Subject: Arc welding robot for our dealers

Hello,

We make welding equipment and sell it through dealers to job shops that weld frames, boxes and chassis. They keep asking for a six-axis arc welding robot, complete with its torch, on a pedestal of its own. We expect to build 300 a year.

It must reach 2.00 m from its turning axis to the wrist centre and carry 8 kg on a tool face to ISO 9409-1 (80 mm circle, six M8). It must swing a full turn to serve tables on all sides, with at least 150°/s on the three main axes and 300°/s on the wrist. The front metre of the arm, torch pointing forward, must pass through a 300 x 200 mm opening with nothing to snag. The wire must return to a taught point within 0.5 mm.

It welds at 300 A, 60 % duty, without cooling water. The 1.2 mm wire comes from a drum up to 10 m away. If the torch hits a fixture, it must give way below 120 N, pushed sideways at the wire tip, and stop the robot. If the power fails, the arm stays where it is, and one person can free any single joint.

The shoulder should sit 1.3 to 1.7 m above the floor. The foot may cover 1350 x 900 mm, and everything together may weigh 700 kg. It works indoors at 5 to 45 °C, in spatter and grinding dust, two shifts a day. Dealers' fitters must be able to change the torch hose without opening a gear case. Customers add seam sensors, so bring eight signal cores and an 8 mm air line to the elbow.

We are machinists and gear cutters by trade. Two fitters assemble each robot, and we can't make or run dies more than 600 mm across.

Regards,
Product manager

The designer's answer:

**What the reach and the opening fix**

The shoulder stands 150 mm out from axis 1, the lower arm is 900 long, and the wrist centre lies 938 ahead of and 150 above axis 3. The reach is 150 + 900 + √(938² + 150²) = 2000 mm.

The worst standing load is the arm straight out and level. With estimated masses, and the payload 300 mm beyond the wrist centre, the moment about axis 2 is (48 kg x 0.45 m + 42 x 0.97 + 26 x 1.55 + 7 x 0.52 + 8 x 2.14) x 9.81 = 1210 N m. This sum, together with the 300 x 200 opening, settles most of the layout.

**Four choices**

| Question | Taken | Set aside, and why |
|---|---|---|
| Torch hose | through hollow axes 4 and 6, clear bore 50 | Outside, 100 mm from axis 5: ±120° of bend changes its path by 100 x 2.09 = 210 mm each way, and that slack hangs in the opening |
| Wrist | carried on one side | A fork: a second cheek of about 40 mm takes the width from 231 to 270 and shuts off the side where the hose is seen |
| Wire feed | pulling drive at the torch, slack buffer on the lower arm | A 10 kg feeder on the elbow: 10 x 0.97 x 9.81 = 95 N m more on axis 2, which has none to spare |
| Pedestal | tube Ø480 x 8 | Tube Ø300 x 8: at axis 2's 3000 N m peak it tilts the arm by 0.36 mm at 2 m, against 0.09 |

**A stop that allows the full turn**

A fixed Ø24 pin against a lug 12 thick at its crest, 204 mm from the axis, costs at least (24 + 12) / 204 rad, or 10°. The pin therefore hangs in the frame and tilts 18° either way. Its cones bear on the walls of its pocket, so that its cross screw only keeps it in.

**Stiff below, light above**

Base, frame and lower arm are ductile iron. The lower arm is a hollow beam 90 thick, 190 wide at the foot and 146 at the head, with walls of 7 to 8. As a closed beam, held level, it sinks (745 N x 900³/3 + 292 000 N mm x 900²/2) / (170 000 x 12.4 million) = 0.14 mm at the elbow. In aluminium the same section sinks 0.34. From the elbow outward, mass counts more, so the castings there are aluminium.

**Torque at each joint**

Each motor's torque times its ratio, less losses, gives the rated figure.

| Axis | Motor and ratio | Rated / peak, N m | Needed, N m |
|---|---|---|---|
| 1 | 2.5 kW, 4 x 36.75 = 147 | 950 / 2400 | 1660 for 0.3 s |
| 2 | 3 kW, 145 | 1200 / 3000 | 1210 |
| 3 | 1.5 kW, 129 | 490 / 1400 | 290 |
| 4 | 400 W, 6.35 x 8.24 = 52.3 | 60 / 170 | 44 |
| 5 | 400 W, 3 x 20 = 60 | 52 / 150 | 30 |
| 6 | 100 W, 16 x 3 = 48 | 13 / 38 | 8 |

Axis 1 turns about 190 kg m² at full reach, and 150°/s in 0.3 s asks 190 x 8.7 = 1660 N m. On axes 4 and 5 the payload takes 8 x 9.81 x 0.3 = 24 N m; the rest is the arm's own offset weight, estimated. Axis 6 holds the payload 100 mm off its axis with 8 x 9.81 x 0.1 = 8 N m.

Axis 2 is the tight one. Standing still it asks at most 1210 / 145 = 8.3 of the motor's 10 N m, but lifting slowly from full reach asks 1210 N m where it is rated for 1200.

Axes 1 to 3 use bought cycloidal reducers with their own main bearings. Twelve M12 screws hold the lower arm to reducer 2 by friction: 12 x 63 kN x 0.12 x 0.054 m = 4900 N m against the 3000 peak.

**Taking the play out of the wrist**

Gear play shows at the wire tip, so it is set at assembly rather than ground out. Motors 4 and 5 are pushed into mesh before their screws are tightened. The countershaft of axis 4 lies in two eccentric cups, and the axis 6 head swivels about one dowel. Motor 5 lies along the forearm, so a hypoid pair turns its drive through the right angle.

**Wire, current and a bumped torch**

At 60 % duty, 300 A heats like 300 x √0.6 = 232 A. The torch hose has five 16 mm² cores, so they carry 2.9 A/mm². The buffer holds a loop of wire, and a sensor reads the loop to set the feeder's speed.

Behind the torch, nine magnets of about 85 N pull three vees onto three balls on a 90 mm circle. The seat tips over the line through two balls, 22.5 mm off centre, at 765 N x 0.0225 = 17 N m. Toward a single ball it takes 34. At the tip, 404 mm ahead, that is 42 to 85 N, and the torch's weight adds or takes away up to 7. Two switches then open the stop circuit.

**Pieces, materials and processes at 300 a year**

| Pieces | Material | Process, and what it asks |
|---|---|---|
| Pedestal | mild steel S235 | cut plate and sawn tube, welded; top faced after stress relief |
| Base, frame, lower arm | ductile iron | sand cast round cores, machined; 1.5° draft |
| Elbow housing and nose, forearm, wrist and tilt housings | aluminium A356 | sand cast, machined |
| Hollow shaft, tilt shaft, tool flange, cable tube | 42CrMo4 | turned; bearing seats and seal lands ground |
| Gears | 16MnCr5 | hobbed, case hardened, bores or seats ground; room for the hob to run out |
| Brackets, buffer bars | S235 | laser cut, bent; inside radius one thickness |
| Clamps, most coupling rings | aluminium 6061-T6 | turned, then milled |
| Wrist covers, buffer shells | PC-ABS V0 | moulded; 1° draft, walls 2.5 and 3, pieces up to 424 mm long |
| Nozzle, diffuser, contact tip | brass, copper | turned |
| Gaskets, pads | rubber NBR | cut from sheet |

Motors, reducers, hypoid set, bearings, seals, wire drive and torch neck are bought.

**Cables and hoses**

The motor harness rises through a 72 mm bore on axis 1 and passes outside reducers 2 and 3. Its wires are fine and loose or in small twisted sets, because they twist with axes 1, 4 and 5. The welding hose is clamped at the base. From there a free loop of 1550 mm follows axes 1 and 2, and parts into hose pack and wire conduit just under the buffer.

The six brake release buttons on the base get their 24 V through the power cable. The controller's ordinary supply would leave them dead in a power cut, so a battery-backed one of 24 V and 1.2 Ah must be added in its cabinet to feed them alone; it isn't in the model yet. A brake takes at most 1 A, and half the battery's charge would give that for 0.6 Ah / 1 A = 0.6 h, or 36 minutes. A freed arm sinks under its own weight, so it must be propped first.

**Assembly and service**

The frame takes reducer 1, and the base is bolted to that from below. Motors, reducer 2 and lower arm follow. The upper arm is built on the bench with its wrist and goes on whole. Harness, hose guide and covers come next. The robot is then lowered over two guide sleeves and held with three M16 bolts, and buffer, hose clamp and torch are fitted last. Reducers 2 and 3 are meant to come out with the harness in place; whether its slack allows that is to be tested.

**Check against the brief**

| Target | Verdict |
|---|---|
| Reach 2.00 m | met, 2000 mm |
| 8 kg | missed by this estimate: lifting slowly at full reach asks 1210 N m of axis 2, which is rated for 1200; motor 2 must be stronger or the arm lighter, and then tested |
| Tool face | met, six M8 on an 80 mm circle |
| Full turn | met at the stops, ±180°; the hose loop to be tested |
| 150 and 300°/s | to be tested: rated 175 and at least 360, but all six motors then turn faster than their rated points of about 3000 rpm, motor 1 at 4290; their torque there must first be read from the maker's curves |
| 300 x 200 opening | met for size, 231 x 165; whether the bare hose snags is to be tested |
| Return within 0.5 mm | to be tested |
| 300 A at 60 % | to be tested; the neck is rated for 350 A, but the heat in nozzle and contact tip isn't known |
| Wire from 10 m | to be tested |
| Gives way below 120 N | to be tested; 35 to 92 N by calculation, without the stiffness of hose and bellows; the stop is to be tested with it |
| Holds without power, joints freed singly | holding to be tested, with a brake in every motor; freeing met with the power on, by six release buttons on the base, but missed in a power cut until the battery-backed supply is added |
| Shoulder height | met, 1480 mm in 1300 to 1700 |
| Foot | met, 1200 x 800 mm within 1350 x 900 |
| 700 kg | met, 591 kg, partly estimated |
| Heat, spatter, dust, two shifts | to be tested |
| Hose change | met as to the gear cases, since the hose runs through a guide tube and the tool flange's bore; that its plugs pass the 50 mm bore is to be tested |
| Sensor services | met, eight cores and an 8 mm air hose, at the bracket under the elbow |
| Two fitters | not shown; hours and hoists are to be worked out |
| Dies up to 600 mm | not shown; the 424 mm buffer shells leave 88 mm at each end, and their mould has yet to be laid out |

These weak spots stay open. The one-sided wrist gives an estimated 0.3 mm at the tip under 8 kg, and the play in its gears about 0.1; the play of reducers 1 to 3 has still to be added. The hypoid pinion's bearings last an estimated 6900 h at steady rated torque; the buyer must say how many years of two shifts that has to cover. Axis 2's peak tilts reducer 1 beyond its steady rating, though not its momentary one, so the drive must limit that peak or reducer 1 must grow. The free hose loop stands out sideways beyond the foot; we must ask the buyer whether the tables leave it room.

design.py (build123d, millimetres) builds the pieces and their assembly, and ends with product, the parts list, where each made piece names the folder of its shop programs. Its other words: bodies: what moves as one, the first standing still; joins: how the copies of a body hold; joints: a tree, each at 0 in the pose drawn; couples: gears, screws, belts and cables; followers: pushed along until they touch; order: each copy with the way it comes from, and how far; show: about six seconds of the product at work; stands: false if it is held, hung or bolted down; mounted: what a wall, door or bench holds; pushed: stays until it is moved on; yearly: how many are made in a year; spec: the ratings, loads, sizes and flows of such a product; drives: what moves each axis; tools: tool points with their payload; unit: two parts of one bought reducer or screw; harnesses: wires and cables with their ends, holds and runs, cut to length; tolerances: datums, sizes and fits that matter, by piece. Part 1 of 6:

FILE: design.py
"""Six-axis hollow-wrist arc welding robot, 2.00 m and 8 kg, on its pedestal, with wire buffer and push-pull torch."""
import functools
import math
from dataclasses import dataclass, replace

from build123d import *


X, Y, Z = Vector(1, 0, 0), Vector(0, 1, 0), Vector(0, 0, 1)
PITCH = {3: 0.5, 4: 0.7, 5: 0.8, 6: 1, 8: 1.25, 10: 1.5, 12: 1.75, 16: 2}  # ISO 261 coarse
CLEARANCE = {3: 3.4, 4: 4.5, 5: 5.5, 6: 6.6, 8: 9, 10: 11, 12: 13.5, 16: 17.5}  # ISO 273 medium
COUNTERBORE = {3: 6.5, 4: 7.5, 5: 9.5, 6: 11, 8: 15, 10: 18, 12: 20, 16: 36}
CAP_HEAD = {3: (5.5, 2.5), 4: (7, 3), 5: (8.5, 4), 6: (10, 5), 8: (13, 6), 10: (16, 8), 12: (18, 10)}  # ISO 4762: head, key
BUTTON_HEAD = {3: (5.7, 2), 4: (7.6, 2.5), 5: (9.5, 3), 6: (10.5, 4), 8: (14, 5)}  # ISO 7380: head, key
DRAFT, MOULD_DRAFT = 1.5, 1
LEAD_IN = 0.5
TOOLING_D = 7
# Play in modules, off each gear: on fixed centres; in the wrist's motor stages, set by shifting the motor; in its last stages, set by eccentrics or a swivel
BACKLASH, MOTOR_BACKLASH, SET_BACKLASH = 0.06, 0.01, 0.004
FIT = True  # a seat with a lead-in; up to 100 across it is bored to H7
CUP_FIT = False  # the same without the lead-in, for a drawn cup, whose own edge is round
PILOT_PLAY = 0.15  # in milled seats, where dowels or a shaft do the locating
DOWEL_POSITION, SPIGOT_POSITION = 0.02, 0.025  # zones of a round dowel's hole and of a turned spigot, where both locate one joint
GROUND_PLAY = 0.02  # in the ground H7 seats of the reducers' cases
MESH_PLAY = 0.4  # round the pilots of motors 4 and 5, which are pushed into mesh before their screws are tightened
NIP = 0.1  # by which a bearing stands proud of its seat, so that its cap clamps it


@dataclass
class Holes:
    """Like holes, from their mouths inward against out. A thread is drawn plain, at its major diameter."""
    points: list
    out: Vector
    d: float
    depth: float
    through: bool = False
    thread: float = 0
    sunk: tuple = ()
    reamed: bool = False
    flat: bool = False
    fine: float = 0

    @property
    def pitch(self):
        return self.fine or PITCH[self.d]

    @property
    def drill(self):
        return round(self.d - self.pitch + 0.01, 1) if self.thread else self.d

    @property
    def places(self):
        return [Plane(Vector(p), z_dir=self.out).location for p in self.points]

    @property
    def reversed(self):
        return replace(self, points=[Vector(p) - self.out * self.depth for p in self.points], out=-self.out, sunk=())

    @property
    def spot_faces(self):
        return Holes(self.points, self.out, *self.sunk, flat=True)

    @property
    def profile(self):
        r, core = self.d / 2, self.drill / 2
        mouth = [(self.sunk[0] / 2, 0), (self.sunk[0] / 2, -self.sunk[1]), (r, -self.sunk[1])] if self.sunk else [(r, 0)]
        if self.through or self.flat:
            return [(0, 0), *mouth, (r, -self.depth), (0, -self.depth)]
        run_out = [(r, -self.thread), (core, -self.thread)] if self.thread else []
        return [(0, 0), *mouth, *run_out, (core, -self.depth), (0, -self.depth - 0.6 * core)]


@dataclass
class Bore:
    """A stepped round pocket: (diameter, depth from the mouth[, FIT]), widest first. Seats have a lead-in."""
    at: tuple
    out: Vector
    steps: list

    @property
    def places(self):
        return [Plane(Vector(self.at), z_dir=self.out).location]

    @property
    def profile(self):
        points, top = [(0, 0)], 0
        for d, depth, *fit in self.steps:
            points += [(d / 2 + LEAD_IN, -top), (d / 2, -top - LEAD_IN)] if any(fit) else [(d / 2, -top)]
            points.append((d / 2, -depth))
            top = depth
        return points + [(0, -top)]


@dataclass
class Bolts:
    """A screwed joint: points on the joint face, out toward the heads, and the grip under the heads."""
    points: list
    out: Vector
    size: int
    length: int
    grip: float
    sunk: float = 0
    head: str = "ISO4762"
    grade: str = ""

    def lifted(self, height):
        return [Vector(p) + self.out * height for p in self.points]

    @property
    def name(self):
        return f"{self.head} M{self.size}x{self.length} {self.grade}".strip()

    @property
    def seats(self):
        return [Plane(p, z_dir=self.out).location for p in self.lifted(self.grip)]

    @property
    def clear(self):
        sunk = (COUNTERBORE[self.size], self.sunk) if self.sunk else ()
        return Holes(self.lifted(self.grip + self.sunk), self.out, CLEARANCE[self.size], self.grip + self.sunk, True, sunk=sunk)

    @property
    def tapped(self):
        thread = math.ceil(self.length - self.grip + 1.6 * PITCH[self.size])
        return Holes(self.points, self.out, self.size, thread + math.ceil(2 * PITCH[self.size]), thread=thread)

    def tapped_through(self, wall):
        return Holes(self.points, self.out, self.size, wall, True, wall)


@dataclass
class Dowels:
    """Pins across a joint face, half in each piece; out points away from the piece that they are pressed into."""
    points: list
    out: Vector
    d: int
    length: int
    toward: Vector = None  # the way in which a diamond pin's head is relieved

    @property
    def round(self):
        return replace(self, points=self.points[:1])

    def diamond(self, spigot=None):
        """The last pin only sets the angle: it is relieved toward the spigot, or the round pin, that locates the joint."""
        return replace(self, points=self.points[-1:], toward=Vector(spigot or self.points[0]) - self.points[-1])

    @property
    def seats(self):
        return Holes(self.points, self.out, self.d, self.length / 2 + 2, reamed=True)

    @property
    def mates(self):
        return replace(self.seats, out=-self.out)

    def mates_through(self, wall):
        return replace(self.mates, depth=wall, through=True)


@dataclass
class Clip:
    """A cushioned P-clip: foot is the point of the face under its loop, and its screw lies toward along x up."""
    foot: tuple
    up: Vector
    along: Vector
    d: float
    screw: int = 10

    @property
    def centre(self):
        return Vector(self.foot) + self.up * (self.d / 2 + CLIP_BAND)

    @property
    def eye(self):
        return Vector(self.foot) + self.along.cross(self.up) * (self.d / 2 + CLIP_REACH)

    @property
    def place(self):
        return Plane(Vector(self.foot), x_dir=self.along.cross(self.up), z_dir=self.up).location

    @property
    def bolt(self):
        return Bolts([self.eye], self.up, 5, self.screw, CLIP_BAND)


def polar(radius, angle):
    return radius * math.cos(math.radians(angle)), radius * math.sin(math.radians(angle))


def ring(centre, axis, pcd, count, start=0, skip=()):
    """Points on a circle about X (from +Y to +Z), Y (from +X to +Z) or Z (from +X to +Y)."""
    u, v = (Y, Z) if axis.X else (X, Z) if axis.Y else (X, Y)
    spots = [polar(pcd / 2, start + 360 * k / count) for k in range(count) if k not in skip]
    return [Vector(centre) + u * a + v * b for a, b in spots]


def spots(centre, axis, pcd, *angles):
    return [ring(centre, axis, pcd, 1, angle)[0] for angle in angles]


def oil_way(at, out, depth):
    """Leads from a taper plug M10 x 1 into a gear room."""
    return Holes([at], Vector(out).normalized(), 10, depth, thread=11, fine=1)


def zero_hole(at, out):
    """Each axis has one in both its links. At its zero the two lie parallel, in one plane with the axis, and take the pins of the setting gauge."""
    return Holes([at], Vector(out), 4, 7, reamed=True)


def tooling_holes(points, out, depth, sunk=0):
    """The holes by which a large piece is screwed to the mill's table; where they are sunk, the cutter passes over the heads."""
    return [Holes(points, out, TOOLING_D, depth, True), *[Holes(points, out, TOOLING_D + 9, sunk)] * bool(sunk)]


@dataclass(frozen=True)
class Motor:
    side: float
    length: float
    pilot: float
    pcd: float
    screw: int
    flange: float
    shaft: float
    stub: float
    grams: int
    rotor: float = 0.46  # diameters of rotor and stator, as shares of the side
    stator: float = 0.8


@dataclass(frozen=True)
class Reducer:
    carrier: float
    body: float
    flange: float
    flange_from: float
    flange_to: float
    length: float
    bore: float
    grams: tuple


@dataclass(frozen=True)
class Gear:
    module: float
    teeth: int
    start: float
    end: float
    backlash: float = BACKLASH

    @property
    def pitch_r(self):
        return self.module * self.teeth / 2

    @property
    def tip_r(self):
        return self.pitch_r + self.module


# ---- Links and pose
PEDESTAL_H = 1035
SHOULDER_X, SHOULDER_Z = 150, 445
LOWER_ARM_L = 900
ELBOW_OFFSET = 150
FOREARM_L = 938
FLANGE_X, FLANGE_D, FLANGE_PCD = 200, 100, 80  # ISO 9409-1-80-6-M8
POSE = {1: 0, 2: 0, 3: 15, 4: 0, 5: 65, 6: 0}
RANGE = {1: (-180, 180), 2: (-95, 155), 3: (-180, 75), 4: (-175, 175), 5: (-120, 120), 6: (-400, 400)}
HOSE_BORE = 50
CLIP_BAND, CLIP_REACH, CLIP_W = 2, 8, 12
KEYS = {12: (4, 2.5, 1.8), 14: (5, 3, 2.3), 19: (6, 3.5, 2.8), 24: (8, 4, 3.3)}  # DIN 6885: width, depth in shaft, in hub
SLIM_KEY, STOUT_KEY = KEYS[12], KEYS[19]  # as deep as the hollow shafts' walls allow; the hubs on them are shrunk on or bonded as well
TRUNK_D, ARM_BUNDLE_D, USER_BUNDLE_D, FOREARM_BUNDLE_D, WRIST_BUNDLE_D = 21, 14, 12, 10, 5  # the harness, in its clips

# ---- Bought drives
MOTORS = {1: Motor(120, 335, 95, 135, 8, 14, 24, 54, 14500), 2: Motor(120, 215, 95, 135, 8, 14, 24, 40, 13000, rotor=0.525, stator=0.875),
          3: Motor(96, 155, 80, 110, 6, 11, 19, 35, 5600), 4: Motor(60, 120, 50, 70, 5, 8, 14, 20, 1700),
          6: Motor(40, 76, 30, 46, 3, 5, 6, 12, 520)}
REDUCERS = {1: Reducer(176, 222, 272, 56, 71, 78, 80, (9200, 370, 6900, 1200, 260)), 2: Reducer(160, 186, 221, 22, 42, 72, 0, (4000, 310, 5800, 1260, 320)),
            3: Reducer(136, 160, 189, 20, 36, 66, 0, (2560, 270, 3950, 810, 210))}
RATIO = {1: 36.75, 2: 145, 3: 129, 5: 20, 6: 16}
CASE_RINGS = {1: (248, 16, 0), 2: (204, 16, 11.25), 3: (175, 12, 15)}  # pitch circle, screws, first angle
CARRIER_RINGS = {1: (144, 9, 0), 2: (108, 12, 15), 3: (74, 9, 10)}
DIAMOND_PLAY, DIAMOND_LAND, DIAMOND_W = 0.07, 0.2, 0.8  # a diamond pin's head: play over its lands; their width and its own, as shares of the hole
DIAMOND_GRIP = 0.02  # its shank is ground to r6, so that it can't turn in its H7 seat

# ---- Pedestal
FLOOR_PLATE = (-750, 450, 800, 20)  # from x, to x, width, thickness
ANCHORS = [(x, y) for x in (-700, -150, 400) for y in (-290 if x < -500 else -350, 290 if x < -500 else 350)]
ANCHOR_HOLES = Holes([(x, y, FLOOR_PLATE[3]) for x, y in ANCHORS], Z, 22, FLOOR_PLATE[3], True)
COLUMN_D, COLUMN_WALL = 480, 8
TOP_PLATE_D, TOP_PLATE_T, PLATE_HOLE = 500, 24, 160
GUSSET_L, GUSSET_H, GUSSET_T, GUSSET_ANGLE = 520, 600, 10, 29

# ---- Base, about axis 1 with z = 0 under its feet
BASE_R, BASE_WALL, BASE_UNDER, BASE_FLOOR = 186, 10, 8, 20
DECK_UNDER, DECK_TOP, COLLAR_TOP = 92, 112, 162
FOOT_PCD, FOOT_END, FOOT_W, FOOT_H = 436, 246, 120, 32
BOX_END, BOX_W, BOX_TOP, BOX_WALL = -410, 210, 185, 8
LID_X, LID_SIZE, LID_OPENING = -342, (128, 196), (96, 160)
PANEL_Z, PANEL_SIZE, PANEL_OPENING = 94, (196, 164), (156, 124)
GASKET_T, GASKET_FREE, LIMITER_D = 1.5, 2, 8  # a gasket is squeezed by a quarter, down to the steel rings round its screws
SHEET_T, MAST_T, APRON_T = 3, 6, 5
SLEEVE_D, SLEEVE_SUNK = 25, 5
FOOT_BOLTS = Bolts(ring((0, 0, 0), Z, FOOT_PCD, 3), Z, 16, 55, 30, sunk=4, head="ISO4017")
CARRIER1_BOLTS = Bolts(ring((0, 0, DECK_TOP), Z, *CARRIER_RINGS[1]), -Z, 12, 35, 18, grade="12.9")
CARRIER1_DOWELS = Dowels(spots((0, 0, DECK_TOP), Z, CARRIER_RINGS[1][0], 20, 220), Z, 10, 20)  # unevenly spaced, so that the joint closes one way only
DRAIN_ANGLE, DRAIN_R, DRAIN_Z = 100, 78, 96  # the oil of axis 1 runs down through the carrier and out through a rib under the deck
BASE_DRAIN = oil_way((*polar(BASE_R - 1, DRAIN_ANGLE), DRAIN_Z), polar(1, DRAIN_ANGLE), 88)
DRAIN_SLANT = Holes([(*polar(DRAIN_R - 4, DRAIN_ANGLE), DECK_TOP + 3)], Vector(*polar(-0.8, DRAIN_ANGLE), 0.6), 6, 32)
ZERO1_ANGLE = -72
BASE_ZERO = zero_hole((*polar(149, ZERO1_ANGLE), 150), polar(1, ZERO1_ANGLE))
STOP_LUG = (188, 264, 193, 248, 112, 189, 12)  # radii at its foot and at its crest, their heights, its thickness at the crest
BOTTOM_BOLTS = Bolts(ring((0, 0, BASE_UNDER), Z, 290, 6, 30), -Z, 5, 10, SHEET_T, head="ISO7380")
LID_BOLTS = Bolts([(LID_X + x, y, BOX_TOP) for x in (-54, 0, 54) for y in (-89, 89)], Z, 5, 12, SHEET_T + GASKET_T, head="ISO7380")
PANEL_BOLTS = Bolts([(BOX_END, y, PANEL_Z + z) for y in (-88, 88) for z in (-66, 0, 66)], -X, 5, 12, SHEET_T + GASKET_T, head="ISO7380")
BASE_TOP_BORE = Bore((0, 0, DECK_TOP + 3), Z, [(REDUCERS[1].carrier + PILOT_PLAY, 3, FIT), (100, 9, FIT), (76, 24)])
BASE_UNDER_BORES = [Bore((0, 0, DECK_UNDER - 2), -Z, [(170, 4)])]
BOTTOM_OPENING, BOTTOM_PLATE_D = 266, 308
BASE_CLIP = Clip((-108, 0, 57), -Z, X, TRUNK_D)
EARTH_BOLT = Bolts([(-320, -40, 34)], Z, 5, 10, 0)
GUIDE_BOLTS = Bolts([(x, -BOX_W / 2, 150) for x in (-300, -272)], -Y, 8, 16, 5)
GUIDE_PAD = (-320, -250, 130, 170)
GUIDE_AT, GUIDE_TURN, GUIDE_TILT = (-404, -186, 197), 38, 43  # its middle, the way from there to its bracket, and its lean
HOSE_CLAMP = Pos(GUIDE_AT) * Rot(0, 0, GUIDE_TURN) * Rot(GUIDE_TILT, 0, 0)  # z up the hose, x toward the bracket
HOSE_CLAMP_R, HOSE_CLAMP_SEAT, HOSE_CLAMP_REACH = 42, 14, 48
HOSE_CLAMP_LOW, HOSE_CLAMP_STEP, HOSE_CLAMP_HIGH = -12, 5, 24
CONDUIT_GRIP, BUNDLE_GRIP = 52.5, 33.5  # its bores: a little under the floor conduit, and under the sleeved bundle above it
HOSE_CLAMP_BOLTS = Bolts([(HOSE_CLAMP_REACH, y, 6) for y in (-34, 34)], -X, 6, 70, HOSE_CLAMP_REACH + HOSE_CLAMP_SEAT)

# ---- Frame, in the base's coordinates
FRAME_SPLIT = -50
TURRET_R, TURRET_UNDER, TURRET_TOP = 138, 183, 247
PINION1, CENTRE_GEAR = Gear(2, 26, 194, 216), Gear(2, 104, 196, 214)
MOTOR1_ANGLE = 202.5
MOTOR1_AT = (*polar(PINION1.pitch_r + CENTRE_GEAR.pitch_r, MOTOR1_ANGLE), 250)
SHOULDER_R, SHOULDER_FACE, NECK_BACK = 128, -100, 30
MOTOR2_AT = (SHOULDER_X, 10, SHOULDER_Z)
# The body swells out of the round turret and leans forward into the shoulder: z; x, y and radius of its round back; x of its front; y of its far cheek
FRAME_ROWS = [(175, 0, 0, TURRET_R, 142, 34), (193, 0, 0, TURRET_R, 142, 34), (211, 0, 0, TURRET_R, 145, 34), (227, 0, 0, TURRET_R, 157, 35), (239, 0, 0, TURRET_R, 178, 36),
              (250, 0, 0, TURRET_R, 204, 38), (263, 2, -1, 135, 229, 40), (279, 7, -7, 124, 245, 40), (296, 17, -15, 102, 254, 37), (315, 28, -26, 77, 260, 28),
              (337, 39, -38, 59, 265, 16), (362, 50, -45, 51, 269, 7), (388, 60, -48, 47, 272, 1), (416, 68, -50, 45, 274, -2), (SHOULDER_Z, 73, -50, 45, 275, -3)]
FRAME_CORNER = 45
FRAME_ROOM = [(TURRET_TOP, (50, 0, 90), (118, -38, 32)), (275, (50, -6, 84), (120, -40, 32)), (298, (48, -20, 62), (136, -42, 32)), (320, (54, -30, 36), (142, -40, 24))]  # z, two circles
NOSE_ROOM = (120, 222, (-2, 313, 76, 30, 113))  # a finger of that hollow, beside the stop pin: from x to x; y, z, length, width and slant of its section
BAY_X, BAY_SLOPE, WELL_R = -44, 14, 47  # the step behind the body on which motor 1 stands, and the niche in which the harness rises
CARRIER2_Y = -110
PIN_AT, PIN_D, PIN_L, PIN_TAIL, PIN_TILT = (198, FRAME_SPLIT, 266), 24, 101, 40, 18  # pivot; lengths below and above it
LUG_FACE, DAMPER_LUG = -146, [(-30, 0, 9), (26, 0, 9), (14, 38, 20), (-44, 38, 14)]  # each lug's corners: along its seat, behind it, radius
DAMPER_D, DAMPER_H, OVERRUN = 25, 15, 2  # the dampers are met this many degrees beyond the range
CASE1_BOLTS = Bolts(ring((0, 0, TURRET_UNDER), Z, *CASE_RINGS[1], skip=(9,)), -Z, 10, 35, 15, grade="12.9")
CASE1_DOWEL = Dowels(spots((0, 0, TURRET_UNDER), Z, CASE_RINGS[1][0], 11.25), -Z, 6, 16)
MOTOR1_BOLTS = Bolts(ring(MOTOR1_AT, Z, MOTORS[1].pcd, 4, 45), Z, 8, 25, MOTORS[1].flange)
CASE2_AT = (SHOULDER_X, CARRIER2_Y + REDUCERS[2].flange_to, SHOULDER_Z)
CASE2_BOLTS = Bolts(ring(CASE2_AT, Y, *CASE_RINGS[2]), -Y, 8, 35, 20, grade="12.9")
CASE2_DOWEL = Dowels(spots(CASE2_AT, Y, CASE_RINGS[2][0], 0), -Y, 6, 16)
MOTOR2_BOLTS = Bolts(ring(MOTOR2_AT, Y, MOTORS[2].pcd, 4, 45), Y, 8, 25, MOTORS[2].flange)
MAST_Z = 348
MAST_BOLTS = Bolts([(x, NECK_BACK, MAST_Z) for x in (64, 90)], Y, 6, 16, MAST_T)
TURRET_BORE = Bore((0, 0, TURRET_UNDER), -Z, [(REDUCERS[1].body + GROUND_PLAY, 10, FIT), (218, 34), (130 + GROUND_PLAY, 47, FIT), (122, 48), (100, 58, FIT), (84, 66)])
MOTOR1_BORE = Bore(MOTOR1_AT, Z, [(MOTORS[1].pilot, 7, FIT), (62, 58)])
SHOULDER_BORE = Bore((SHOULDER_X, SHOULDER_FACE, SHOULDER_Z), -Y, [(225, 32), (REDUCERS[2].body + GROUND_PLAY, 64, FIT), (150, 80)])
MOTOR2_BORE = Bore(MOTOR2_AT, Y, [(MOTORS[2].pilot, 7, FIT), (50, 30)])
PIN_POCKET = Holes([(*PIN_AT[:2], 236)], -Z, 40, 74, flat=True)
PIN_BOLT = Bolts([(PIN_AT[0] - 19, *PIN_AT[1:])], X, 6, 55, 44, sunk=18)
NECK_SLOT = (241, -46, 309, 50, 9, 86)  # x of its floor, y, z, length, width, slant
FILL2_X = SHOULDER_X + 16
FRAME_PLUGS = [Holes([(-74, 58, 247)], Z, 10, 30, True, 30, (18, 5), fine=1), Holes([(FILL2_X, -28, 582)], Z, 10, 68, False, 16, (18, 4), fine=1)]  # for filling
LEVEL1_ANGLE = -78.75
TURRET_LEVEL = oil_way((*polar(TURRET_R + 1, LEVEL1_ANGLE), 206), polar(1, LEVEL1_ANGLE), 32)
SHOULDER_PORTS = [oil_way(p, Y, 32) for p in spots(MOTOR2_AT, Y, 138, 0, 270)]  # level and drain
FRAME_ZEROS = [zero_hole((*polar(TURRET_R + 1, ZERO1_ANGLE), 224), polar(1, ZERO1_ANGLE)), zero_hole((SHOULDER_X + SHOULDER_R, -88, SHOULDER_Z), X)]
MAST_CLIP = Clip((0, NECK_BACK, 340), -Y, -Z, TRUNK_D, screw=8)
LUG_CLIP = Clip((SHOULDER_X + polar(162, 240)[0], -160, SHOULDER_Z + polar(162, 240)[1]), -Y, Vector(polar(1, 60)[0], 0, polar(1, 60)[1]), ARM_BUNDLE_D)
PILLAR_L = 80
PILLAR_CLIP = Clip(LUG_CLIP.eye - LUG_CLIP.along.cross(-Y) * (USER_BUNDLE_D / 2 + CLIP_REACH) - Y * (PILLAR_L + CLIP_BAND), -Y, LUG_CLIP.along, USER_BUNDLE_D)

# ---- Lower arm, about axis 2 with z toward axis 3
ARM_OUT, ARM_BEVEL, ARM_SPLIT, ARM_IN = -240, -212, -158, -150
ARM_FOOT_R, ARM_HEAD_R, ARM_WALL, ARM_BEVEL_ANGLE = 95, 73, 7, 24
ARM_FLANGES = [(0, 112, -103), (LOWER_ARM_L, 96, -112)]  # z, radius, face
SLOT_W, SLOT_END = 28, 90
ARM_RIB_W = 84
ARM_GATE_Z = LOWER_ARM_L + ARM_FLANGES[1][1] - 2  # a flat where the gate is milled off
CARRIER3_Y = -118
CARRIER2_BOLTS = Bolts(ring((0, CARRIER2_Y, 0), Y, *CARRIER_RINGS[2]), -Y, 12, 35, 20, sunk=2, grade="12.9")
CARRIER3_BOLTS = Bolts(ring((0, CARRIER3_Y, LOWER_ARM_L), Y, *CARRIER_RINGS[3]), -Y, 12, 35, 16, sunk=2, grade="12.9")
CARRIER2_DOWELS = Dowels(spots((0, CARRIER2_Y, 0), Y, 140, 0, 150), Y, 10, 20)
CARRIER3_DOWELS = Dowels(spots((0, CARRIER3_Y, LOWER_ARM_L), Y, 116, 30, 190), Y, 10, 20)
ARM_ZEROS = [zero_hole((way * r, -130, z), way * X) for way, (z, r, _) in zip((1, -1), ARM_FLANGES)]
BLANKING_BOLTS = Bolts([(x, ARM_OUT, 220) for x in (-55, 55)], -Y, 8, 10, 0, head="ISO7380")  # in the holes for the user's equipment
ARM_SEATS = [Bore((0, ARM_FLANGES[0][2], 0), Y, [(REDUCERS[2].carrier + PILOT_PLAY, 7, FIT)]), Bore((0, ARM_FLANGES[1][2], LOWER_ARM_L), Y, [(REDUCERS[3].carrier + PILOT_PLAY, 6, FIT)])]
ARM_WELLS = [Bore((0, ARM_OUT, 0), -Y, [(132, 108)]), Bore((0, ARM_OUT, LOWER_ARM_L), -Y, [(96, 104)])]
HUB_LID_T = 2
FOOT_LID = [((0, 0), 78), ((0, 68), 46)]
HEAD_LID = [((0, 0), 57), ((0, -38), 36)]
FOOT_LID_BOLTS = Bolts([(0, ARM_OUT, 106), *ring((0, ARM_OUT, 0), Y, 144, 3, 30)], -Y, 4, 8, HUB_LID_T, head="ISO7380")
HEAD_LID_BOLTS = Bolts([(0, ARM_OUT, LOWER_ARM_L - 65), *ring((0, ARM_OUT, LOWER_ARM_L), Y, 105, 3, 30, skip=(2,))], -Y, 4, 8, HUB_LID_T, head="ISO7380")
OVALS = {"foot": (72, 34, 80, -32), "head": (40, 28, -30, 20)}  # length, height, z on the lid; z of the vent hole
ARM_WINDOW = (-20, 680, 28, 110)  # x, z, width, length
PAD_SIZE, PAD_Z, PAD_Y = (44, 50, 5), 278, -186
BAR_Z, BAR_W, BAR_T, SPACER_H = (415, 625), 44, 5, 29
BAR_BOLTS = Bolts([(x, ARM_OUT, z) for z in BAR_Z for x in (-52, 48)], -Y, 8, 45, SPACER_H + BAR_T)
INNER_CLIP = Clip((-14, ARM_SPLIT, 235), -Y, Z, ARM_BUNDLE_D)
INNER_CLIP_ACCESS = Holes([(INNER_CLIP.eye.X, ARM_OUT, INNER_CLIP.eye.Z)], -Y, 14, 9, True)
ARM_EARTH_BOLT = Bolts([(-46, ARM_OUT, 690)], -Y, 5, 10, 0)
HEAD_CLIP = Clip((-20, ARM_OUT, 776), -Y, -Z, ARM_BUNDLE_D)
USER_CLIPS = [Clip((x, ARM_OUT, z), -Y, along, USER_BUNDLE_D) for x, z, along in ((-8, 165, -Z), (6, 520, Z), (6, 766, Z))]

# ---- Elbow housing and nose, with x along axis 4 and axis 3 below the origin
BARREL_R, BARREL_FACE = 110, -110
MOTOR3_AT = (0, 30, -ELBOW_OFFSET)
CASE_BACK, CASE_FLOOR, CASE_FACE, NOSE_FLANGE, NOSE_END = 39, 72, 122, 138, 239
MOTOR_PINION = Gear(0.8, 17, 33, 45, MOTOR_BACKLASH)  # from the motor's face
WHEEL4, COUNTER_PINION, RING_GEAR4 = Gear(0.8, 108, 78, 88, MOTOR_BACKLASH), Gear(1.25, 17, 101, 119, SET_BACKLASH), Gear(1.25, 140, 102, 118, SET_BACKLASH)
COUNTER_Y = COUNTER_PINION.pitch_r + RING_GEAR4.pitch_r
MOTOR4_AT = (44, COUNTER_Y + 30, -40)
CASE_OUTLINE = [((0, 0), 106), (MOTOR4_AT[1:], 47), ((COUNTER_Y, 0), 63)]
CASE_BACK_OUTLINE = [((0, -12), 80), (MOTOR4_AT[1:], 44), ((COUNTER_Y, -3), 56)]
CASE3_AT = (0, CARRIER3_Y + REDUCERS[3].flange_to, -ELBOW_OFFSET)
CASE3_BOLTS = Bolts(ring(CASE3_AT, Y, *CASE_RINGS[3]), -Y, 8, 30, 16, grade="12.9")
CASE3_DOWEL = Dowels(spots(CASE3_AT, Y, CASE_RINGS[3][0], 0), -Y, 6, 16)
# The countershaft's bearings lie in two eccentric cups. Both are turned alike by the slots in their stems until axis 4 has no play, and locked by their nuts
CUP_D, CUP_L, CUP_WALL, CUP_THROW = 34, 12, 16, 0.3
CUP_AT = (COUNTER_Y, CUP_THROW)
CUP_FLOAT = 0.3
CUP_MOUTHS = [(CASE_FLOOR, -X), (CASE_FACE + CUP_FLOAT, X)]
CUP_STEM_HOLES = [Holes([Vector(x, *CUP_AT) + out * (CUP_L + CUP_WALL + 4)], out, CLEARANCE[8], CUP_WALL + 4, True, sunk=(24, 4)) for x, out in CUP_MOUTHS]
MOTOR3_BOLTS = Bolts(ring(MOTOR3_AT, Y, MOTORS[3].pcd, 4, 45), Y, 6, 20, MOTORS[3].flange)
MOTOR4_BOLTS = Bolts(ring(MOTOR4_AT, X, MOTORS[4].pcd, 4, 45), -X, 5, 16, MOTORS[4].flange)
NOSE_BOLTS = Bolts([*[(CASE_FACE, *polar(98.5, a)) for a in (68, 112, 157, 203, 240, 300)], (CASE_FACE, COUNTER_Y + 38, 40), (CASE_FACE, 152, -64)], X, 6, 25, NOSE_FLANGE - CASE_FACE - 1, sunk=1)
NOSE_DOWELS = Dowels([(CASE_FACE, *polar(98.5, 135)), (CASE_FACE, 104, -70)], X, 6, 16)
NOSE_DOWEL_HOLES = NOSE_DOWELS.mates_through(NOSE_FLANGE - CASE_FACE)
GUIDE_D, HOSE_BUSH_D, HOSE_BUSH_L, HOSE_BUSH_LIP = 54, 58, 14, 4  # the tube that leads the torch hose through axis 4, and the bush that caps each of its ends
STOP_R, STOP_ANGLE, STOP_D, STOP_L = 112, 90 + sum(RANGE[3]) / 2, 22, 34
STOP_SUNK = 30  # the stop sleeve stands in a bored seat, which takes the dampers' blow, and its screw only keeps it in
STOP_SEAT = Bore((polar(STOP_R, STOP_ANGLE)[0], BARREL_FACE, polar(STOP_R, STOP_ANGLE)[1] - ELBOW_OFFSET), -Y, [(STOP_D, STOP_SUNK, FIT)])
STOP_BOLT = Bolts([Vector(STOP_SEAT.at) + Y * STOP_SUNK], -Y, 10, 70, STOP_SUNK + STOP_L - 11, sunk=11)
BARREL_BORE = Bore((0, BARREL_FACE, -ELBOW_OFFSET), -Y, [(193, 28), (REDUCERS[3].body + GROUND_PLAY, 60, FIT)])
MOTOR3_BORE = Bore(MOTOR3_AT, Y, [(MOTORS[3].pilot, 7, FIT), (44, 22)])
GEAR_ROOMS = [Bore((CASE_FACE, 0, 0), X, [(182, 50), (115, 62, FIT), (98, 66), (GUIDE_D + 0.3, 84, FIT)]),
              Bore((CASE_FACE, *CUP_AT), X, [(94, 50), (CUP_D, 50 + CUP_L, FIT)]),
              Bore((CASE_FACE, *MOTOR4_AT[1:]), X, [(52, 50)])]
MOTOR4_BORE = Bore((CASE_BACK, *MOTOR4_AT[1:]), -X, [(80, 5), (MOTORS[4].pilot + MESH_PLAY, 10.6, FIT), (27, 34)])
CABLE_PORT = Holes([(CASE_BACK - 1, 34.6, 0)], -X, 14, 18, True, flat=True)  # in line with the gap between hose guide and hollow shaft
CABLE_GATE = Holes([(CASE_BACK - 1, 27, 0)], -X, 12, 18, True, flat=True)  # the harness goes through the middle with its plugs on, and through here into its port
GUIDE_SCREW = Holes([(48, 0, 86)], Z, 8, 61, True, 61, (10, 44))
ELBOW_PLUGS = [Holes([(86, -10, 108)], Z, 10, 19, True, 19, (18, 5), fine=1), Holes([(-112, -42, -ELBOW_OFFSET)], -X, 10, 40, True, 40, (18, 5), fine=1)]
ELBOW_DRAINS = [oil_way((0, -30, -ELBOW_OFFSET - BARREL_R), -Z, 38), oil_way((113, 0, -107.5), (0.27, 0, -1), 21)]  # of axes 3 and 4
BARREL_ZERO = zero_hole((1.5 - BARREL_R, -98, -ELBOW_OFFSET), -X)
NOSE_R, NOSE_PAD = (88, 78), 100
NOSE_BACK_BORES = [Bore((CASE_FACE, 0, 0), -X, [(125, 15, FIT), (118, 45)]), Bore((CASE_FACE, *CUP_AT), -X, [(CUP_D, CUP_L + CUP_FLOAT, FIT)])]
NOSE_FRONT_BORE = Bore((NOSE_END, 0, 0), X, [(135, 16), (130, 30, FIT), (125, 44, FIT), (118, 73)])
NOSE_EQUIPMENT = Holes([(x, 0, NOSE_PAD - 4) for x in (160, 218)], Z, 8, 17, thread=14)
NOSE_NOTCH = (176, 202, 86)  # parts the upper pad into two bosses: from, to, floor
NOSE_SIDE_HOLES = [Holes([(164, -NOSE_PAD - 2, 0)], -Y, 24, 5), zero_hole((226, -81, 0), -Y)]
APRON_BOLTS = Bolts([(x, 0, 4 - NOSE_PAD) for x in (175, 218)], -Z, 8, 16, APRON_T)
APRON_X = 250
APRON_CLIPS = [Clip((APRON_X - APRON_T, y, -160), -X, -Z, d, screw=8) for y, d in ((-72, ARM_BUNDLE_D), (-112, USER_BUNDLE_D))]
BARREL_CLIP = Clip((-88, MOTOR3_AT[1], -ELBOW_OFFSET), Y, -Z, FOREARM_BUNDLE_D)

# ---- Forearm, in the same coordinates
COLLAR_R, COLLAR_X, COLLAR_END, FOREARM_END = 66, 240, 385, 808
FOREARM_ROWS = [(236, -66, 66, 66, 2), (255, -66, 66, 66, 2), (280, -66, 66, 66, 2), (330, -66, 70, 66, 2), (385, -65, 86, 66, 2.1), (440, -46, 110, 64, 2.4),
                (500, -12, 133, 60, 2.9), (560, 20, 146, 56, 3.5), (620, 40, 149, 54, 4), (680, 50, 149, 53, 4.5), (740, 54, 149, 52, 5),
                (800, 55, 149, 52, 5)]  # x, from y, to y, half height, fullness
FOREARM_ROOM = [(315, 26, 53, 20, 2), (350, 33, 66, 28, 2.2), (385, 36, 77, 34, 2.4), (440, 44, 102, 40, 2.6), (500, 52, 126, 44, 3), (560, 56, 139, 46, 3.5),
                (620, 60, 142, 46, 4), (680, 63, 143, 46, 4.5), (740, 65, 143, 46, 5), (780, 65.5, 143.5, 46, 5), (815, 66, 144, 46, 5)]
FOREARM_SCOOP = [(COLLAR_END, -90), (COLLAR_END, 30, 3), (480, 44, 300), (790, 59), (830, 59), (830, -90)]
HATCH = (620, 152, 170, 84, 140, 56)  # x, face y, length and height of the pad, of the opening
SHAFT4_PCD = 120
SHAFT4_BOLTS = Bolts(ring((COLLAR_X, 0, 0), X, SHAFT4_PCD, 12, 15), -X, 5, 20, 10)
SHAFT4_DOWEL = Dowels(spots((COLLAR_X, 0, 0), X, SHAFT4_PCD, 0), -X, 5, 12)
GUIDE_JOURNAL = Bore((COLLAR_END - 16, 0, 0), -X, [(HOSE_BUSH_D + 0.5, 20, CUP_FIT)])  # runs on the hose guide's front bush
COLLAR_ZERO = zero_hole((252, -COLLAR_R - 1, 0), -Y)
HATCH_BOLTS = Bolts([(HATCH[0] + x, HATCH[1], z) for x, z in ((-77, 0), (77, 0), (-35, 35), (35, 35), (-35, -35), (35, -35))], Y, 4, 8, HUB_LID_T, head="ISO7380")
COLLAR_BORE = Bore((COLLAR_X, 0, 0), -X, [(100, 5, FIT)])
FOREARM_CLIP = Clip((566, 84, 8), Y, -X, FOREARM_BUNDLE_D)
FOREARM_EQUIPMENT = Holes([(x, 96, 58) for x in (570, 600)], Z, 8, 14, True, 14)

# ---- Wrist housing, about the wrist centre
WRIST_R, WRIST_SPLIT, WRIST_RIM, WRIST_IN, WRIST_FACE, WRIST_OUT = 57, 120, 96, 99, 140, 150
WRIST_BACK, WRIST_FLANGE_T, MOTOR_PLATE_T = -120, 14, 10
JOINT_Y, JOINT_H = (60, WRIST_OUT), 136
WHEEL5 = Gear(0.8, 51, -97, -87, MOTOR_BACKLASH)
HYPOID_AT = (121, -16)  # y, z
HYPOID_STARTS, HYPOID_LEAD, HYPOID_TIP, HYPOID_ROOT, HYPOID_LAND, HYPOID_SPAN = 3, 7.5, 6.3, 4.4, 0.5, (-45, -28)  # the pinion: right hand, 20 degree flanks
HYPOID_TEETH, HYPOID_FACE, HYPOID_CLEAR = HYPOID_STARTS * RATIO[5], (34, 44), 0.25  # the wheel: teeth, their inner and outer radius, clearance at the roots
WHEEL_BORE, WHEEL_SHRINK, WHEEL_HUB = 39, 0.05, 57
ROLLER5, HYPOID_BEARING = (50, 80, 13), (12, 32, 10)  # bore, outside and width of the bearing of axis 5, and of each of the pinion's pair
PAIR_BACK, NEEDLE_BACK, NEEDLE_BEARING_L = -79, -57.5, 12  # where that pair and the pinion's needle cup begin, and the cup's width
PAIR_FRONT, NEEDLE_FRONT = PAIR_BACK + 2 * HYPOID_BEARING[2], NEEDLE_BACK + NEEDLE_BEARING_L
PINION_THREAD = (WHEEL5.start - 8, WHEEL5.start + 1)
CAP5_D, CAP5_FACE, GEAR_LID_SEAT = 102, 91, 94
ROLLER5_AT = WRIST_IN - 1  # the bearing stands proud of its seat, in a recess of the cap
MOTOR5_AT = (WRIST_BACK - MOTOR_PLATE_T, 99, 0)
WRIST_BOLTS = Bolts([(WRIST_BACK, y, z) for y in (74, 136) for z in (-60, 60)], -X, 6, 35, 22)
WRIST_DOWELS, WRIST_DOWEL_SUNK = [(WRIST_BACK, 105, z) for z in (-59, 59)], 7  # a round one and a diamond pin
MOTOR5_BOLTS = Bolts(ring(MOTOR5_AT, X, MOTORS[4].pcd, 4, 45), -X, 5, 16, MOTORS[4].flange)
CAP5_BOLTS = Bolts(ring((0, WRIST_IN, 0), Y, 92, 8), -Y, 4, 12, 4, sunk=4)  # the hypoid pinion's bore passes between two of them
GEAR_LID_BOLTS = Bolts(ring((0, WRIST_FACE, 0), Y, 103, 6, 30), Y, 4, 12, 5.5, sunk=4.5)
RETAINER_BOLTS = Bolts(ring((PAIR_BACK, *HYPOID_AT), X, 40, 3, 84), -X, 3, 10, 4, grade="12.9")
OIL_PASSAGE = Holes(spots((PAIR_BACK, *HYPOID_AT), X, 42, 264), -X, 5, 54)  # joins the spur gears' room to the hypoid's
SIDE_COVER_BOLTS = Bolts([(-104, WRIST_OUT, -38), (-70, WRIST_OUT, 42), *ring((0, WRIST_OUT, 0), Y, 103, 6, skip=(0, 2, 3, 4))], Y, 4, 12, 6)
WRIST_IN_BORE = Bore((0, WRIST_IN - 9, 0), -Y, [(116, 9 + WRIST_RIM - WRIST_IN + NIP), (CAP5_D, 9 + NIP, FIT), (ROLLER5[1], 9 + ROLLER5_AT + ROLLER5[2] - WRIST_IN, FIT), (72, 25)])
WRIST_OUT_BORE = Bore((0, WRIST_OUT, 0), Y, [(116, 10), (GEAR_LID_SEAT, 15, FIT), (93, 36)])
SPUR_ROOMS = [Bore((WRIST_BACK, *HYPOID_AT), -X, [(48, PAIR_BACK - WRIST_BACK + 3 * NIP), (HYPOID_BEARING[1], PAIR_FRONT - WRIST_BACK, FIT), (21.96, NEEDLE_FRONT - WRIST_BACK, CUP_FIT), (17, 81)]),
              Bore((WRIST_BACK, *MOTOR5_AT[1:]), -X, [(27, 38)])]
WRIST_CHANNEL = (-76, 129, 27, 16)  # to x, floor y, z, width
WRIST_PLUG = Holes([(-92, 112, 52)], Z, 10, 50, True, 50, (18, 4), fine=1)
WRIST_DRAIN = oil_way((WRIST_R + 1, WRIST_SPLIT, 0), X, 14)
WRIST_ZERO = zero_hole((0, 107, WRIST_R + 1), Z)
WRIST_CLIP = Clip((-65, WRIST_OUT, WRIST_CHANNEL[2]), Y, -X, WRIST_BUNDLE_D, screw=8)
SIDE_COVER_H, COVER_WALL, POST_D = 22, 2.5, 11

# ---- Tilt housing and axis 6, with x toward the flange
TILT_IN, TILT_OUT, TILT_R = 78, 90, 48
TRAY_R, TRAY_LOW, TRAY_HIGH = 38.5, 77, 28  # the wall round motor 6: its inside, and its edge at axis 5 and at the foot
TILT_COVER_R = TRAY_R - 1.2
FOOT_BACK, FOOT_FACE, RING_R, RING_FACE, RING_END, CAP6_FACE = 118, 130, 57, 174, 176, 184
FOOT_CAST = FOOT_BACK - 5  # the back of the foot is left as cast, with spot faces
PINION6, RING_GEAR6 = Gear(1, 28, 141, 153, SET_BACKLASH), Gear(1, 84, 142, 152, SET_BACKLASH)
MOTOR6_Y = PINION6.pitch_r + RING_GEAR6.pitch_r
PLANETARY_D, PLANETARY_L, PLANETARY_NOSE, PLANETARY_SHAFT, PINION6_END = 40, 30, 24, 12, 159
TILT_BOLTS = Bolts(ring((0, TILT_OUT - 3, 0), Y, 44, 6), -Y, 5, 10, 4, sunk=5)
TILT_DOWELS = Dowels(spots((0, TILT_OUT - 3, 0), Y, 44, 30, 150), -Y, 5, 12)
PLANETARY_BOLTS = Bolts(ring((FOOT_BACK, MOTOR6_Y, 0), X, 34, 4, 45), X, 3, 16, 8.5, sunk=3.5)
RING_BOLTS = Bolts([(FOOT_FACE, *polar(51, a)) for a in (65, 115, 155, 205, 245, 295)], -X, 4, 16, 7.5, sunk=FOOT_FACE - 7.5 - FOOT_CAST)
RING_DOWEL = Dowels([(FOOT_FACE, 0, 51)], X, 4, 10)  # the head is swivelled about it until axis 6 has no play, and then screwed tight
RING_PORTS = [oil_way((148, *polar(RING_R + 1, a)), (0, *polar(1, a)), 15) for a in (90, 225)]  # fill and drain
RING_ZERO, FLANGE_ZERO = (zero_hole((x, *polar(r, 120)), (0, *polar(1, 120))) for x, r in ((153, RING_R), (FLANGE_X - 7, FLANGE_D / 2)))
TILT_ZERO = zero_hole((0, 84, TILT_R + 1), Z)
CAP6_BOLTS = Bolts(ring((RING_END, 0, 0), X, 102, 8, 22.5), X, 4, 12, 4, sunk=4)
TILT_COVER_BOLTS = Bolts([(x, TILT_IN, s * z) for x, z in ((-22, 22), (103, 32)) for s in (-1, 1)], -Y, 4, 12, 5)
TILT_SEAT = Bore((0, TILT_OUT, 0), Y, [(60, 3, FIT), (22, 13)])
FOOT_BORES = [Bore((FOOT_FACE, 0, 0), X, [(68, 8, FIT), (57, 18)]), Bore((FOOT_FACE, MOTOR6_Y, 0), X, [(PLANETARY_NOSE, 18, FIT)])]
PLANETARY_SEAT = Holes([(FOOT_CAST, MOTOR6_Y, 0)], -X, PLANETARY_D + 1, FOOT_BACK - FOOT_CAST, flat=True)
RING_OUTLINE = [((0, 0), RING_R), ((MOTOR6_Y, 0), 26)]
RING_BACK_BORES = [Bore((FOOT_FACE, 0, 0), -X, [(90, 25)]), Bore((FOOT_FACE, MOTOR6_Y, 0), -X, [(35, 25), (22, 30)])]
RING_FRONT_BORE = Bore((RING_END - NIP, 0, 0), X, [(90, 15 - NIP, FIT), (81, 22)])
TOOL_BOLTS = Bolts(ring((FLANGE_X, 0, 0), X, FLANGE_PCD, 6, 30), X, 8, 16, 5, sunk=5, head="ISO7380")
TOOL_DOWEL = Dowels(spots((FLANGE_X, 0, 0), X, FLANGE_PCD, 180), X, 8, 16)

# ---- Breakaway coupling and torch, in the same coordinates
COUPLING_D, ADAPTER_FACE, MAGNET_FACE, SUPPORT_FACE, HOLDER_FACE, HOLDER_END = 104, 210, 224, 234, 246, 272
MAGNET_BOLTS = Bolts(ring((ADAPTER_FACE, 0, 0), X, 66, 3), X, 4, 12, 5.5, sunk=8.5)
# Nine neodymium magnets of about 85 N each hold the seat shut up to 17 N m, 40 N at the wire tip; the level torch weighs on it with 3 N m
MAGNET_D, MAGNET_H = 18, 10
MAGNET_POCKETS = Holes(ring((MAGNET_FACE, 0, 0), X, 80, 12, skip=(0, 4, 8)), X, MAGNET_D + 0.5, MAGNET_H, flat=True)
BALL_D, BALL_PCD, BALL_ANGLES, FACE_GAP = 8, 90, (0, 120, 240), 0.2  # the magnets draw three vees onto three balls, and the faces stay apart
BALL_SEATS = spots((MAGNET_FACE, 0, 0), X, BALL_PCD, *BALL_ANGLES)
VEE_APEX, VEE_SPAN = MAGNET_FACE + BALL_D / math.sqrt(2), (58, 42)
SWITCHES = ring((0, 0, 0), X, 88, 2, 15)
HOLDER_BOLTS = Bolts(ring((SUPPORT_FACE, 0, 0), X, 84, 4, 45), X, 5, 12, 5.5, sunk=6.5)
HOLDER_COLLAR_D, SHANK_D, CLAMP_GAP = 68, 42, 1
CLAMP_BOLTS = Bolts([(263, y, -CLAMP_GAP / 2) for y in (-27, 27)], Z, 4, 16, 10)
DRIVE_X, DRIVE_END = 360, 440
NECK_D, CORE_D, NECK_FROM, NECK_STRAIGHT, NECK_R, NECK_ANGLE, NECK_TAIL = 18, 12, 444, 56, 90, 38, 40
# The neck's tubes, one in another: diameter, wall, start, and end beyond the tail
NECK_TUBES = {"jacket": (NECK_D, 1.5, 457, -12), "sleeve": (15, 1.5, 454, -9), "core": (CORE_D, 2, NECK_FROM, 4), "liner": (4, 1.1, 417, 16)}
CORE_THREAD = (CORE_D, 1, 13.5)  # diameter, pitch, length
CORE_SEAT = 7.2  # the diffuser is screwed down on the end of the core, which passes the current

# ---- Sockets and board
POWER_SOCKET = (20, 62)  # y, z on the connector plate
PANEL_PORTS = {"signal": (-54, 130), "user": (-18, 130), "air": (18, 130), "brake": (54, 130)}
APRON_PORTS = {"user": (4, -126), "air": (38, -126)}
PORT_D = 16

PANEL_FACE = BOX_END - GASKET_T - SHEET_T
LID_UNDER = BOX_TOP + GASKET_T
BOARD_SIZE, BOARD_T, STANDOFF_H = (80, 144), 1.6, 10
BOARD_HOLES = [(x, y) for x in (-34, 34) for y in (-66, 66)]
RESOLVER_PLUGS = {n: (25, 22 * (n - 3.5)) for n in range(1, 7)}
SOCKET_BOLTS = Bolts([(PANEL_FACE, POWER_SOCKET[0] + y, POWER_SOCKET[1] + z) for y in (-51.5, 51.5) for z in (-16, 16)], -X, 4, 12, 4)  # size 16B housing: 103 x 32
BOARD_BOLTS = [Bolts([(LID_X + x, y, LID_UNDER) for x, y in BOARD_HOLES], Z, 3, 8, SHEET_T, head="ISO7380"),
               Bolts([(LID_X + x, y, LID_UNDER - STANDOFF_H) for x, y in BOARD_HOLES], -Z, 3, 6, BOARD_T, head="ISO7380")]
BATTERY_CLIP = Clip((PANEL_FACE + SHEET_T, -50, 70), X, -Z, 19)
EARTH_BAR, EARTH_WAYS, EARTH_PITCH = (PANEL_FACE + SHEET_T, POWER_SOCKET[0], 98), 9, 7
EARTH_BAR_BOLTS = Bolts([Vector(EARTH_BAR) + Y * y for y in (-37, 37)], -X, 4, 8, SHEET_T, head="ISO7380")

# ---- Wire buffer, in the lower arm's coordinates
BUFFER_Z, BUFFER_HALF, BUFFER_WALL = sum(BAR_Z) / 2, 28, 3
BUFFER_BACK = ARM_OUT - SPACER_H - BAR_T
BUFFER_Y = BUFFER_BACK - BUFFER_HALF
BUFFER_EDGE = [(8, 212), (-60, 212, 14), (-108, 156, 14), (-88, 118, 8), (-146, 118, 12), (-176, 94, 8), (-150, 60, 10)]  # upper half, x and z
BUFFER_NOSE = 116
BUFFER_PORT, BUFFER_PORT_ANGLE = (-84, 184), math.degrees(math.atan2(48, -56))
BUFFER_BOLTS = Bolts([(x, BUFFER_BACK, z) for z in BAR_Z for x in (-72, 30)], Y, 6, 12, BAR_T)
STEM_D, STEM_POST_D, STEM_POST_H = 14, 24, 45  # the torch socket's stem is held in a post on the upper bar
STEM_REACH = (BUFFER_Z + BUFFER_PORT[1] - BAR_Z[1]) / polar(1, BUFFER_PORT_ANGLE)[1]
STEM_POST_BOLT = Bolts([(BUFFER_PORT[0] - polar(STEM_REACH, BUFFER_PORT_ANGLE)[0], BUFFER_BACK, BAR_Z[1])], Y, 6, 12, BAR_T)
COUPLING_BOLTS = Bolts([(x, BUFFER_BACK, BAR_Z[0]) for x in (-128, -98)], Y, 6, 12, BAR_T)
SHELL_POSTS = [(-20, 198), (78, 104), (-150, 80)]
SHELL_BOLTS = Bolts([(x, BUFFER_Y, BUFFER_Z + s * z) for x, z in SHELL_POSTS for s in (-1, 1)], -Y, 4, 12, 4)


# ---- Sketches and features that many pieces share

def at_x(x):
    """Sketch plane across X: its coordinates are y and z, and it faces +X."""
    return Plane.YZ.offset(x)


def at_y(y):
    """Sketch plane across Y: its coordinates are x and z, and it faces -Y."""
    return Plane.XZ.offset(-y)


def at_z(z):
    return Plane.XY.offset(z)


def outline(corners):
    """A polygon through (u, v), rounded where a corner has a third number."""
    twice_area = sum(a[0] * b[1] - a[1] * b[0] for a, b in zip(corners, [*corners[1:], corners[0]]))
    with BuildSketch() as sketch:
        Polygon(*[c[:2] for c in corners][::1 if twice_area > 0 else -1], align=None)
        for corner in corners:
            if len(corner) > 2:
                fillet(sketch.vertices().sort_by_distance((*corner[:2], 0))[0], corner[2])
    return sketch.sketch


def belt(circles):
    """The outline that a belt takes round circles ((u, v), radius), listed anticlockwise."""
    pairs = list(zip(circles, [*circles[1:], circles[0]]))
    ways = [math.degrees(math.atan2(b[1] - a[1], b[0] - a[0]) - math.acos((r - s) / math.dist(a, b))) for (a, r), (b, s) in pairs]
    on = lambda centre, radius, angle: Vector(centre) + Vector(polar(radius, angle))
    with BuildSketch() as sketch:
        with BuildLine():
            for k, (here, there) in enumerate(pairs):
                wrap = (ways[k] - ways[k - 1]) % 360
                ThreePointArc(on(*here, ways[k - 1]), on(*here, ways[k] - wrap / 2), on(*here, ways[k]))
                Line(on(*here, ways[k]), on(*there, ways[k]))
        make_face()
    return sketch.sketch


def oblong(u0, u1, v0, v1, radius=0):
    return outline([(u, v, radius) if radius else (u, v) for u, v in ((u0, v0), (u1, v0), (u1, v1), (u0, v1))])


def stadium(u, v, length, width, angle=0):
    with BuildSketch() as sketch:
        with Locations((u, v)):
            SlotOverall(length, width, rotation=angle)
    return sketch.sketch


def disc(u, v, d):
    with BuildSketch() as sketch:
        with Locations((u, v)):
            Circle(d / 2)
    return sketch.sketch


def lean(length):
    return length * math.tan(math.radians(DRAFT))


def drafted(sketch, plane, height, edge=0, angle=DRAFT):
    """A sketch drawn out from a parting plane with draft, backward if height is negative, with its far edge rounded."""
    with BuildPart() as prism:
        extrude(sketch, abs(height), taper=angle)
        if edge:
            fillet(prism.edges().group_by(Axis.Z)[-1], edge)
        if height < 0:
            mirror(about=Plane.XY, mode=Mode.REPLACE)
    return plane.location * prism.part


def turned(profile, axis=Z, centre=(0, 0, 0)):
    """A profile of (radius, station along the axis) revolved about an axis through centre."""
    radial = -Z if axis.X or axis.Y else X
    with BuildPart() as body:
        revolve(Plane(centre, x_dir=radial, z_dir=radial.cross(axis)) * outline(profile), Axis(centre, axis))
    return body.part


def stepped(outside, inside=(), edge=LEAD_IN):
    """A turned profile from lengths (diameter, from, to), outside and inside, with every proud edge chamfered."""
    def side(rows, way):
        points = []
        for k, (d, start, end) in enumerate(rows):
            before = way * (d - rows[k - 1][0]) / 2 if k else math.inf
            after = way * (d - rows[k + 1][0]) / 2 if k + 1 < len(rows) else math.inf
            r = d / 2
            points += [(r - way * edge, start), (r, start + edge)] if d and edge and before > edge else [(r, start)]
            points += [(r, end - edge), (r - way * edge, end)] if d and edge and after > edge else [(r, end)]
        return points
    return side(outside, 1) + side(inside or [(0, outside[0][1], outside[-1][2])], -1)[::-1]


def cut(*features, shift=(0, 0, 0)):
    """Takes holes and bores out of the part being built."""
    tools = [(turned(feature.profile), feature.places) for feature in features]
    add([Pos(shift) * place * tool for tool, places in tools for place in places], mode=Mode.SUBTRACT)


def rib(r0, r1, top0, top1, z0, z1, width, side=0, foot=0):
    """A drafted upright rib along X, from r0 to r1 at its foot and top0 to top1 at its crest."""
    half = foot / 2 or width / 2 + lean(z1 - z0)
    with BuildPart() as body:
        loft([at_z(z0) * oblong(r0, r1, side - half, side + half, 4), at_z(z1) * oblong(top0, top1, side - width / 2, side + width / 2, 4)], ruled=True)
    return body.part


def section(x, y0, y1, half, fullness):
    """A rounded section across X that leans in from z = 0 by the draft; fullness 2 is an ellipse."""
    y, wide, edges = (y0 + y1) / 2, (y1 - y0) / 2, []
    for way in (1, -1):
        points = []
        for k in range(17):
            c, s = polar(1, 180 * k / 16)
            r = (abs(c) ** fullness + abs(s) ** fullness) ** (-1 / fullness)
            points.append(Vector(x, y + (wide - lean(half) * r * s * min(fullness - 2, 1)) * r * c, way * half * r * s))
        edges.append(Edge.make_spline(points, parameters=list(range(17))))
    return Face(Wire(edges))


def flowing(rows):
    with BuildPart() as body:
        loft([section(*row) for row in rows])
    return body.part


@functools.cache
def tooth_gaps(gear):
    """The gaps of a 20 degree involute gear; a tooth is centred on the first axis."""
    base, root = gear.pitch_r * math.cos(math.radians(20)), gear.pitch_r - 1.25 * gear.module
    involute = lambda r: math.sqrt((r / base) ** 2 - 1) - math.acos(base / r)
    half_gap = lambda r: math.degrees((math.pi / 2 + gear.backlash) * gear.module / 2 / gear.pitch_r + involute(max(r, base)) - involute(gear.pitch_r))
    radii = [max(base, root), gear.pitch_r, gear.tip_r + 0.2]
    with BuildSketch() as gap:
        with BuildLine():
            for way in (1, -1):
                ThreePointArc(*[polar(r, way * half_gap(r)) for r in radii])
                if root < base:
                    Line(polar(root, way * half_gap(base)), polar(base, way * half_gap(base)))
            Line(polar(root, half_gap(root)), polar(root, -half_gap(root)))
            Line(polar(radii[2], half_gap(radii[2])), polar(radii[2], -half_gap(radii[2])))
        make_face()
    return [Rot(0, 0, 360 * (k + 0.5) / gear.teeth) * gap.face() for k in range(gear.teeth)]


def across(axis, station):
    """The plane square to an axis whose first direction is the next axis (X: Y, Y: Z, Z: X)."""
    return Plane(axis * station, x_dir=Y if axis.X else Z if axis.Y else X, z_dir=axis)


def cut_teeth(gear, axis):
    plane = across(axis, gear.start)
    add([Solid.extrude(plane * gap, axis * (gear.end - gear.start)) for gap in tooth_gaps(gear)], mode=Mode.SUBTRACT)


def cut_keyway(axis, bore, key, start, end):
    extrude(across(axis, start) * oblong(0, bore / 2 + key[2], -key[0] / 2, key[0] / 2), end - start, mode=Mode.SUBTRACT)


def key_place(axis, d, key, station):
    """The floor of a shaft's key seat: x along the shaft, z outward."""
    radial = across(axis, 0).x_dir
    return Plane(axis * station + radial * (d / 2 - key[1]), x_dir=axis, z_dir=radial)
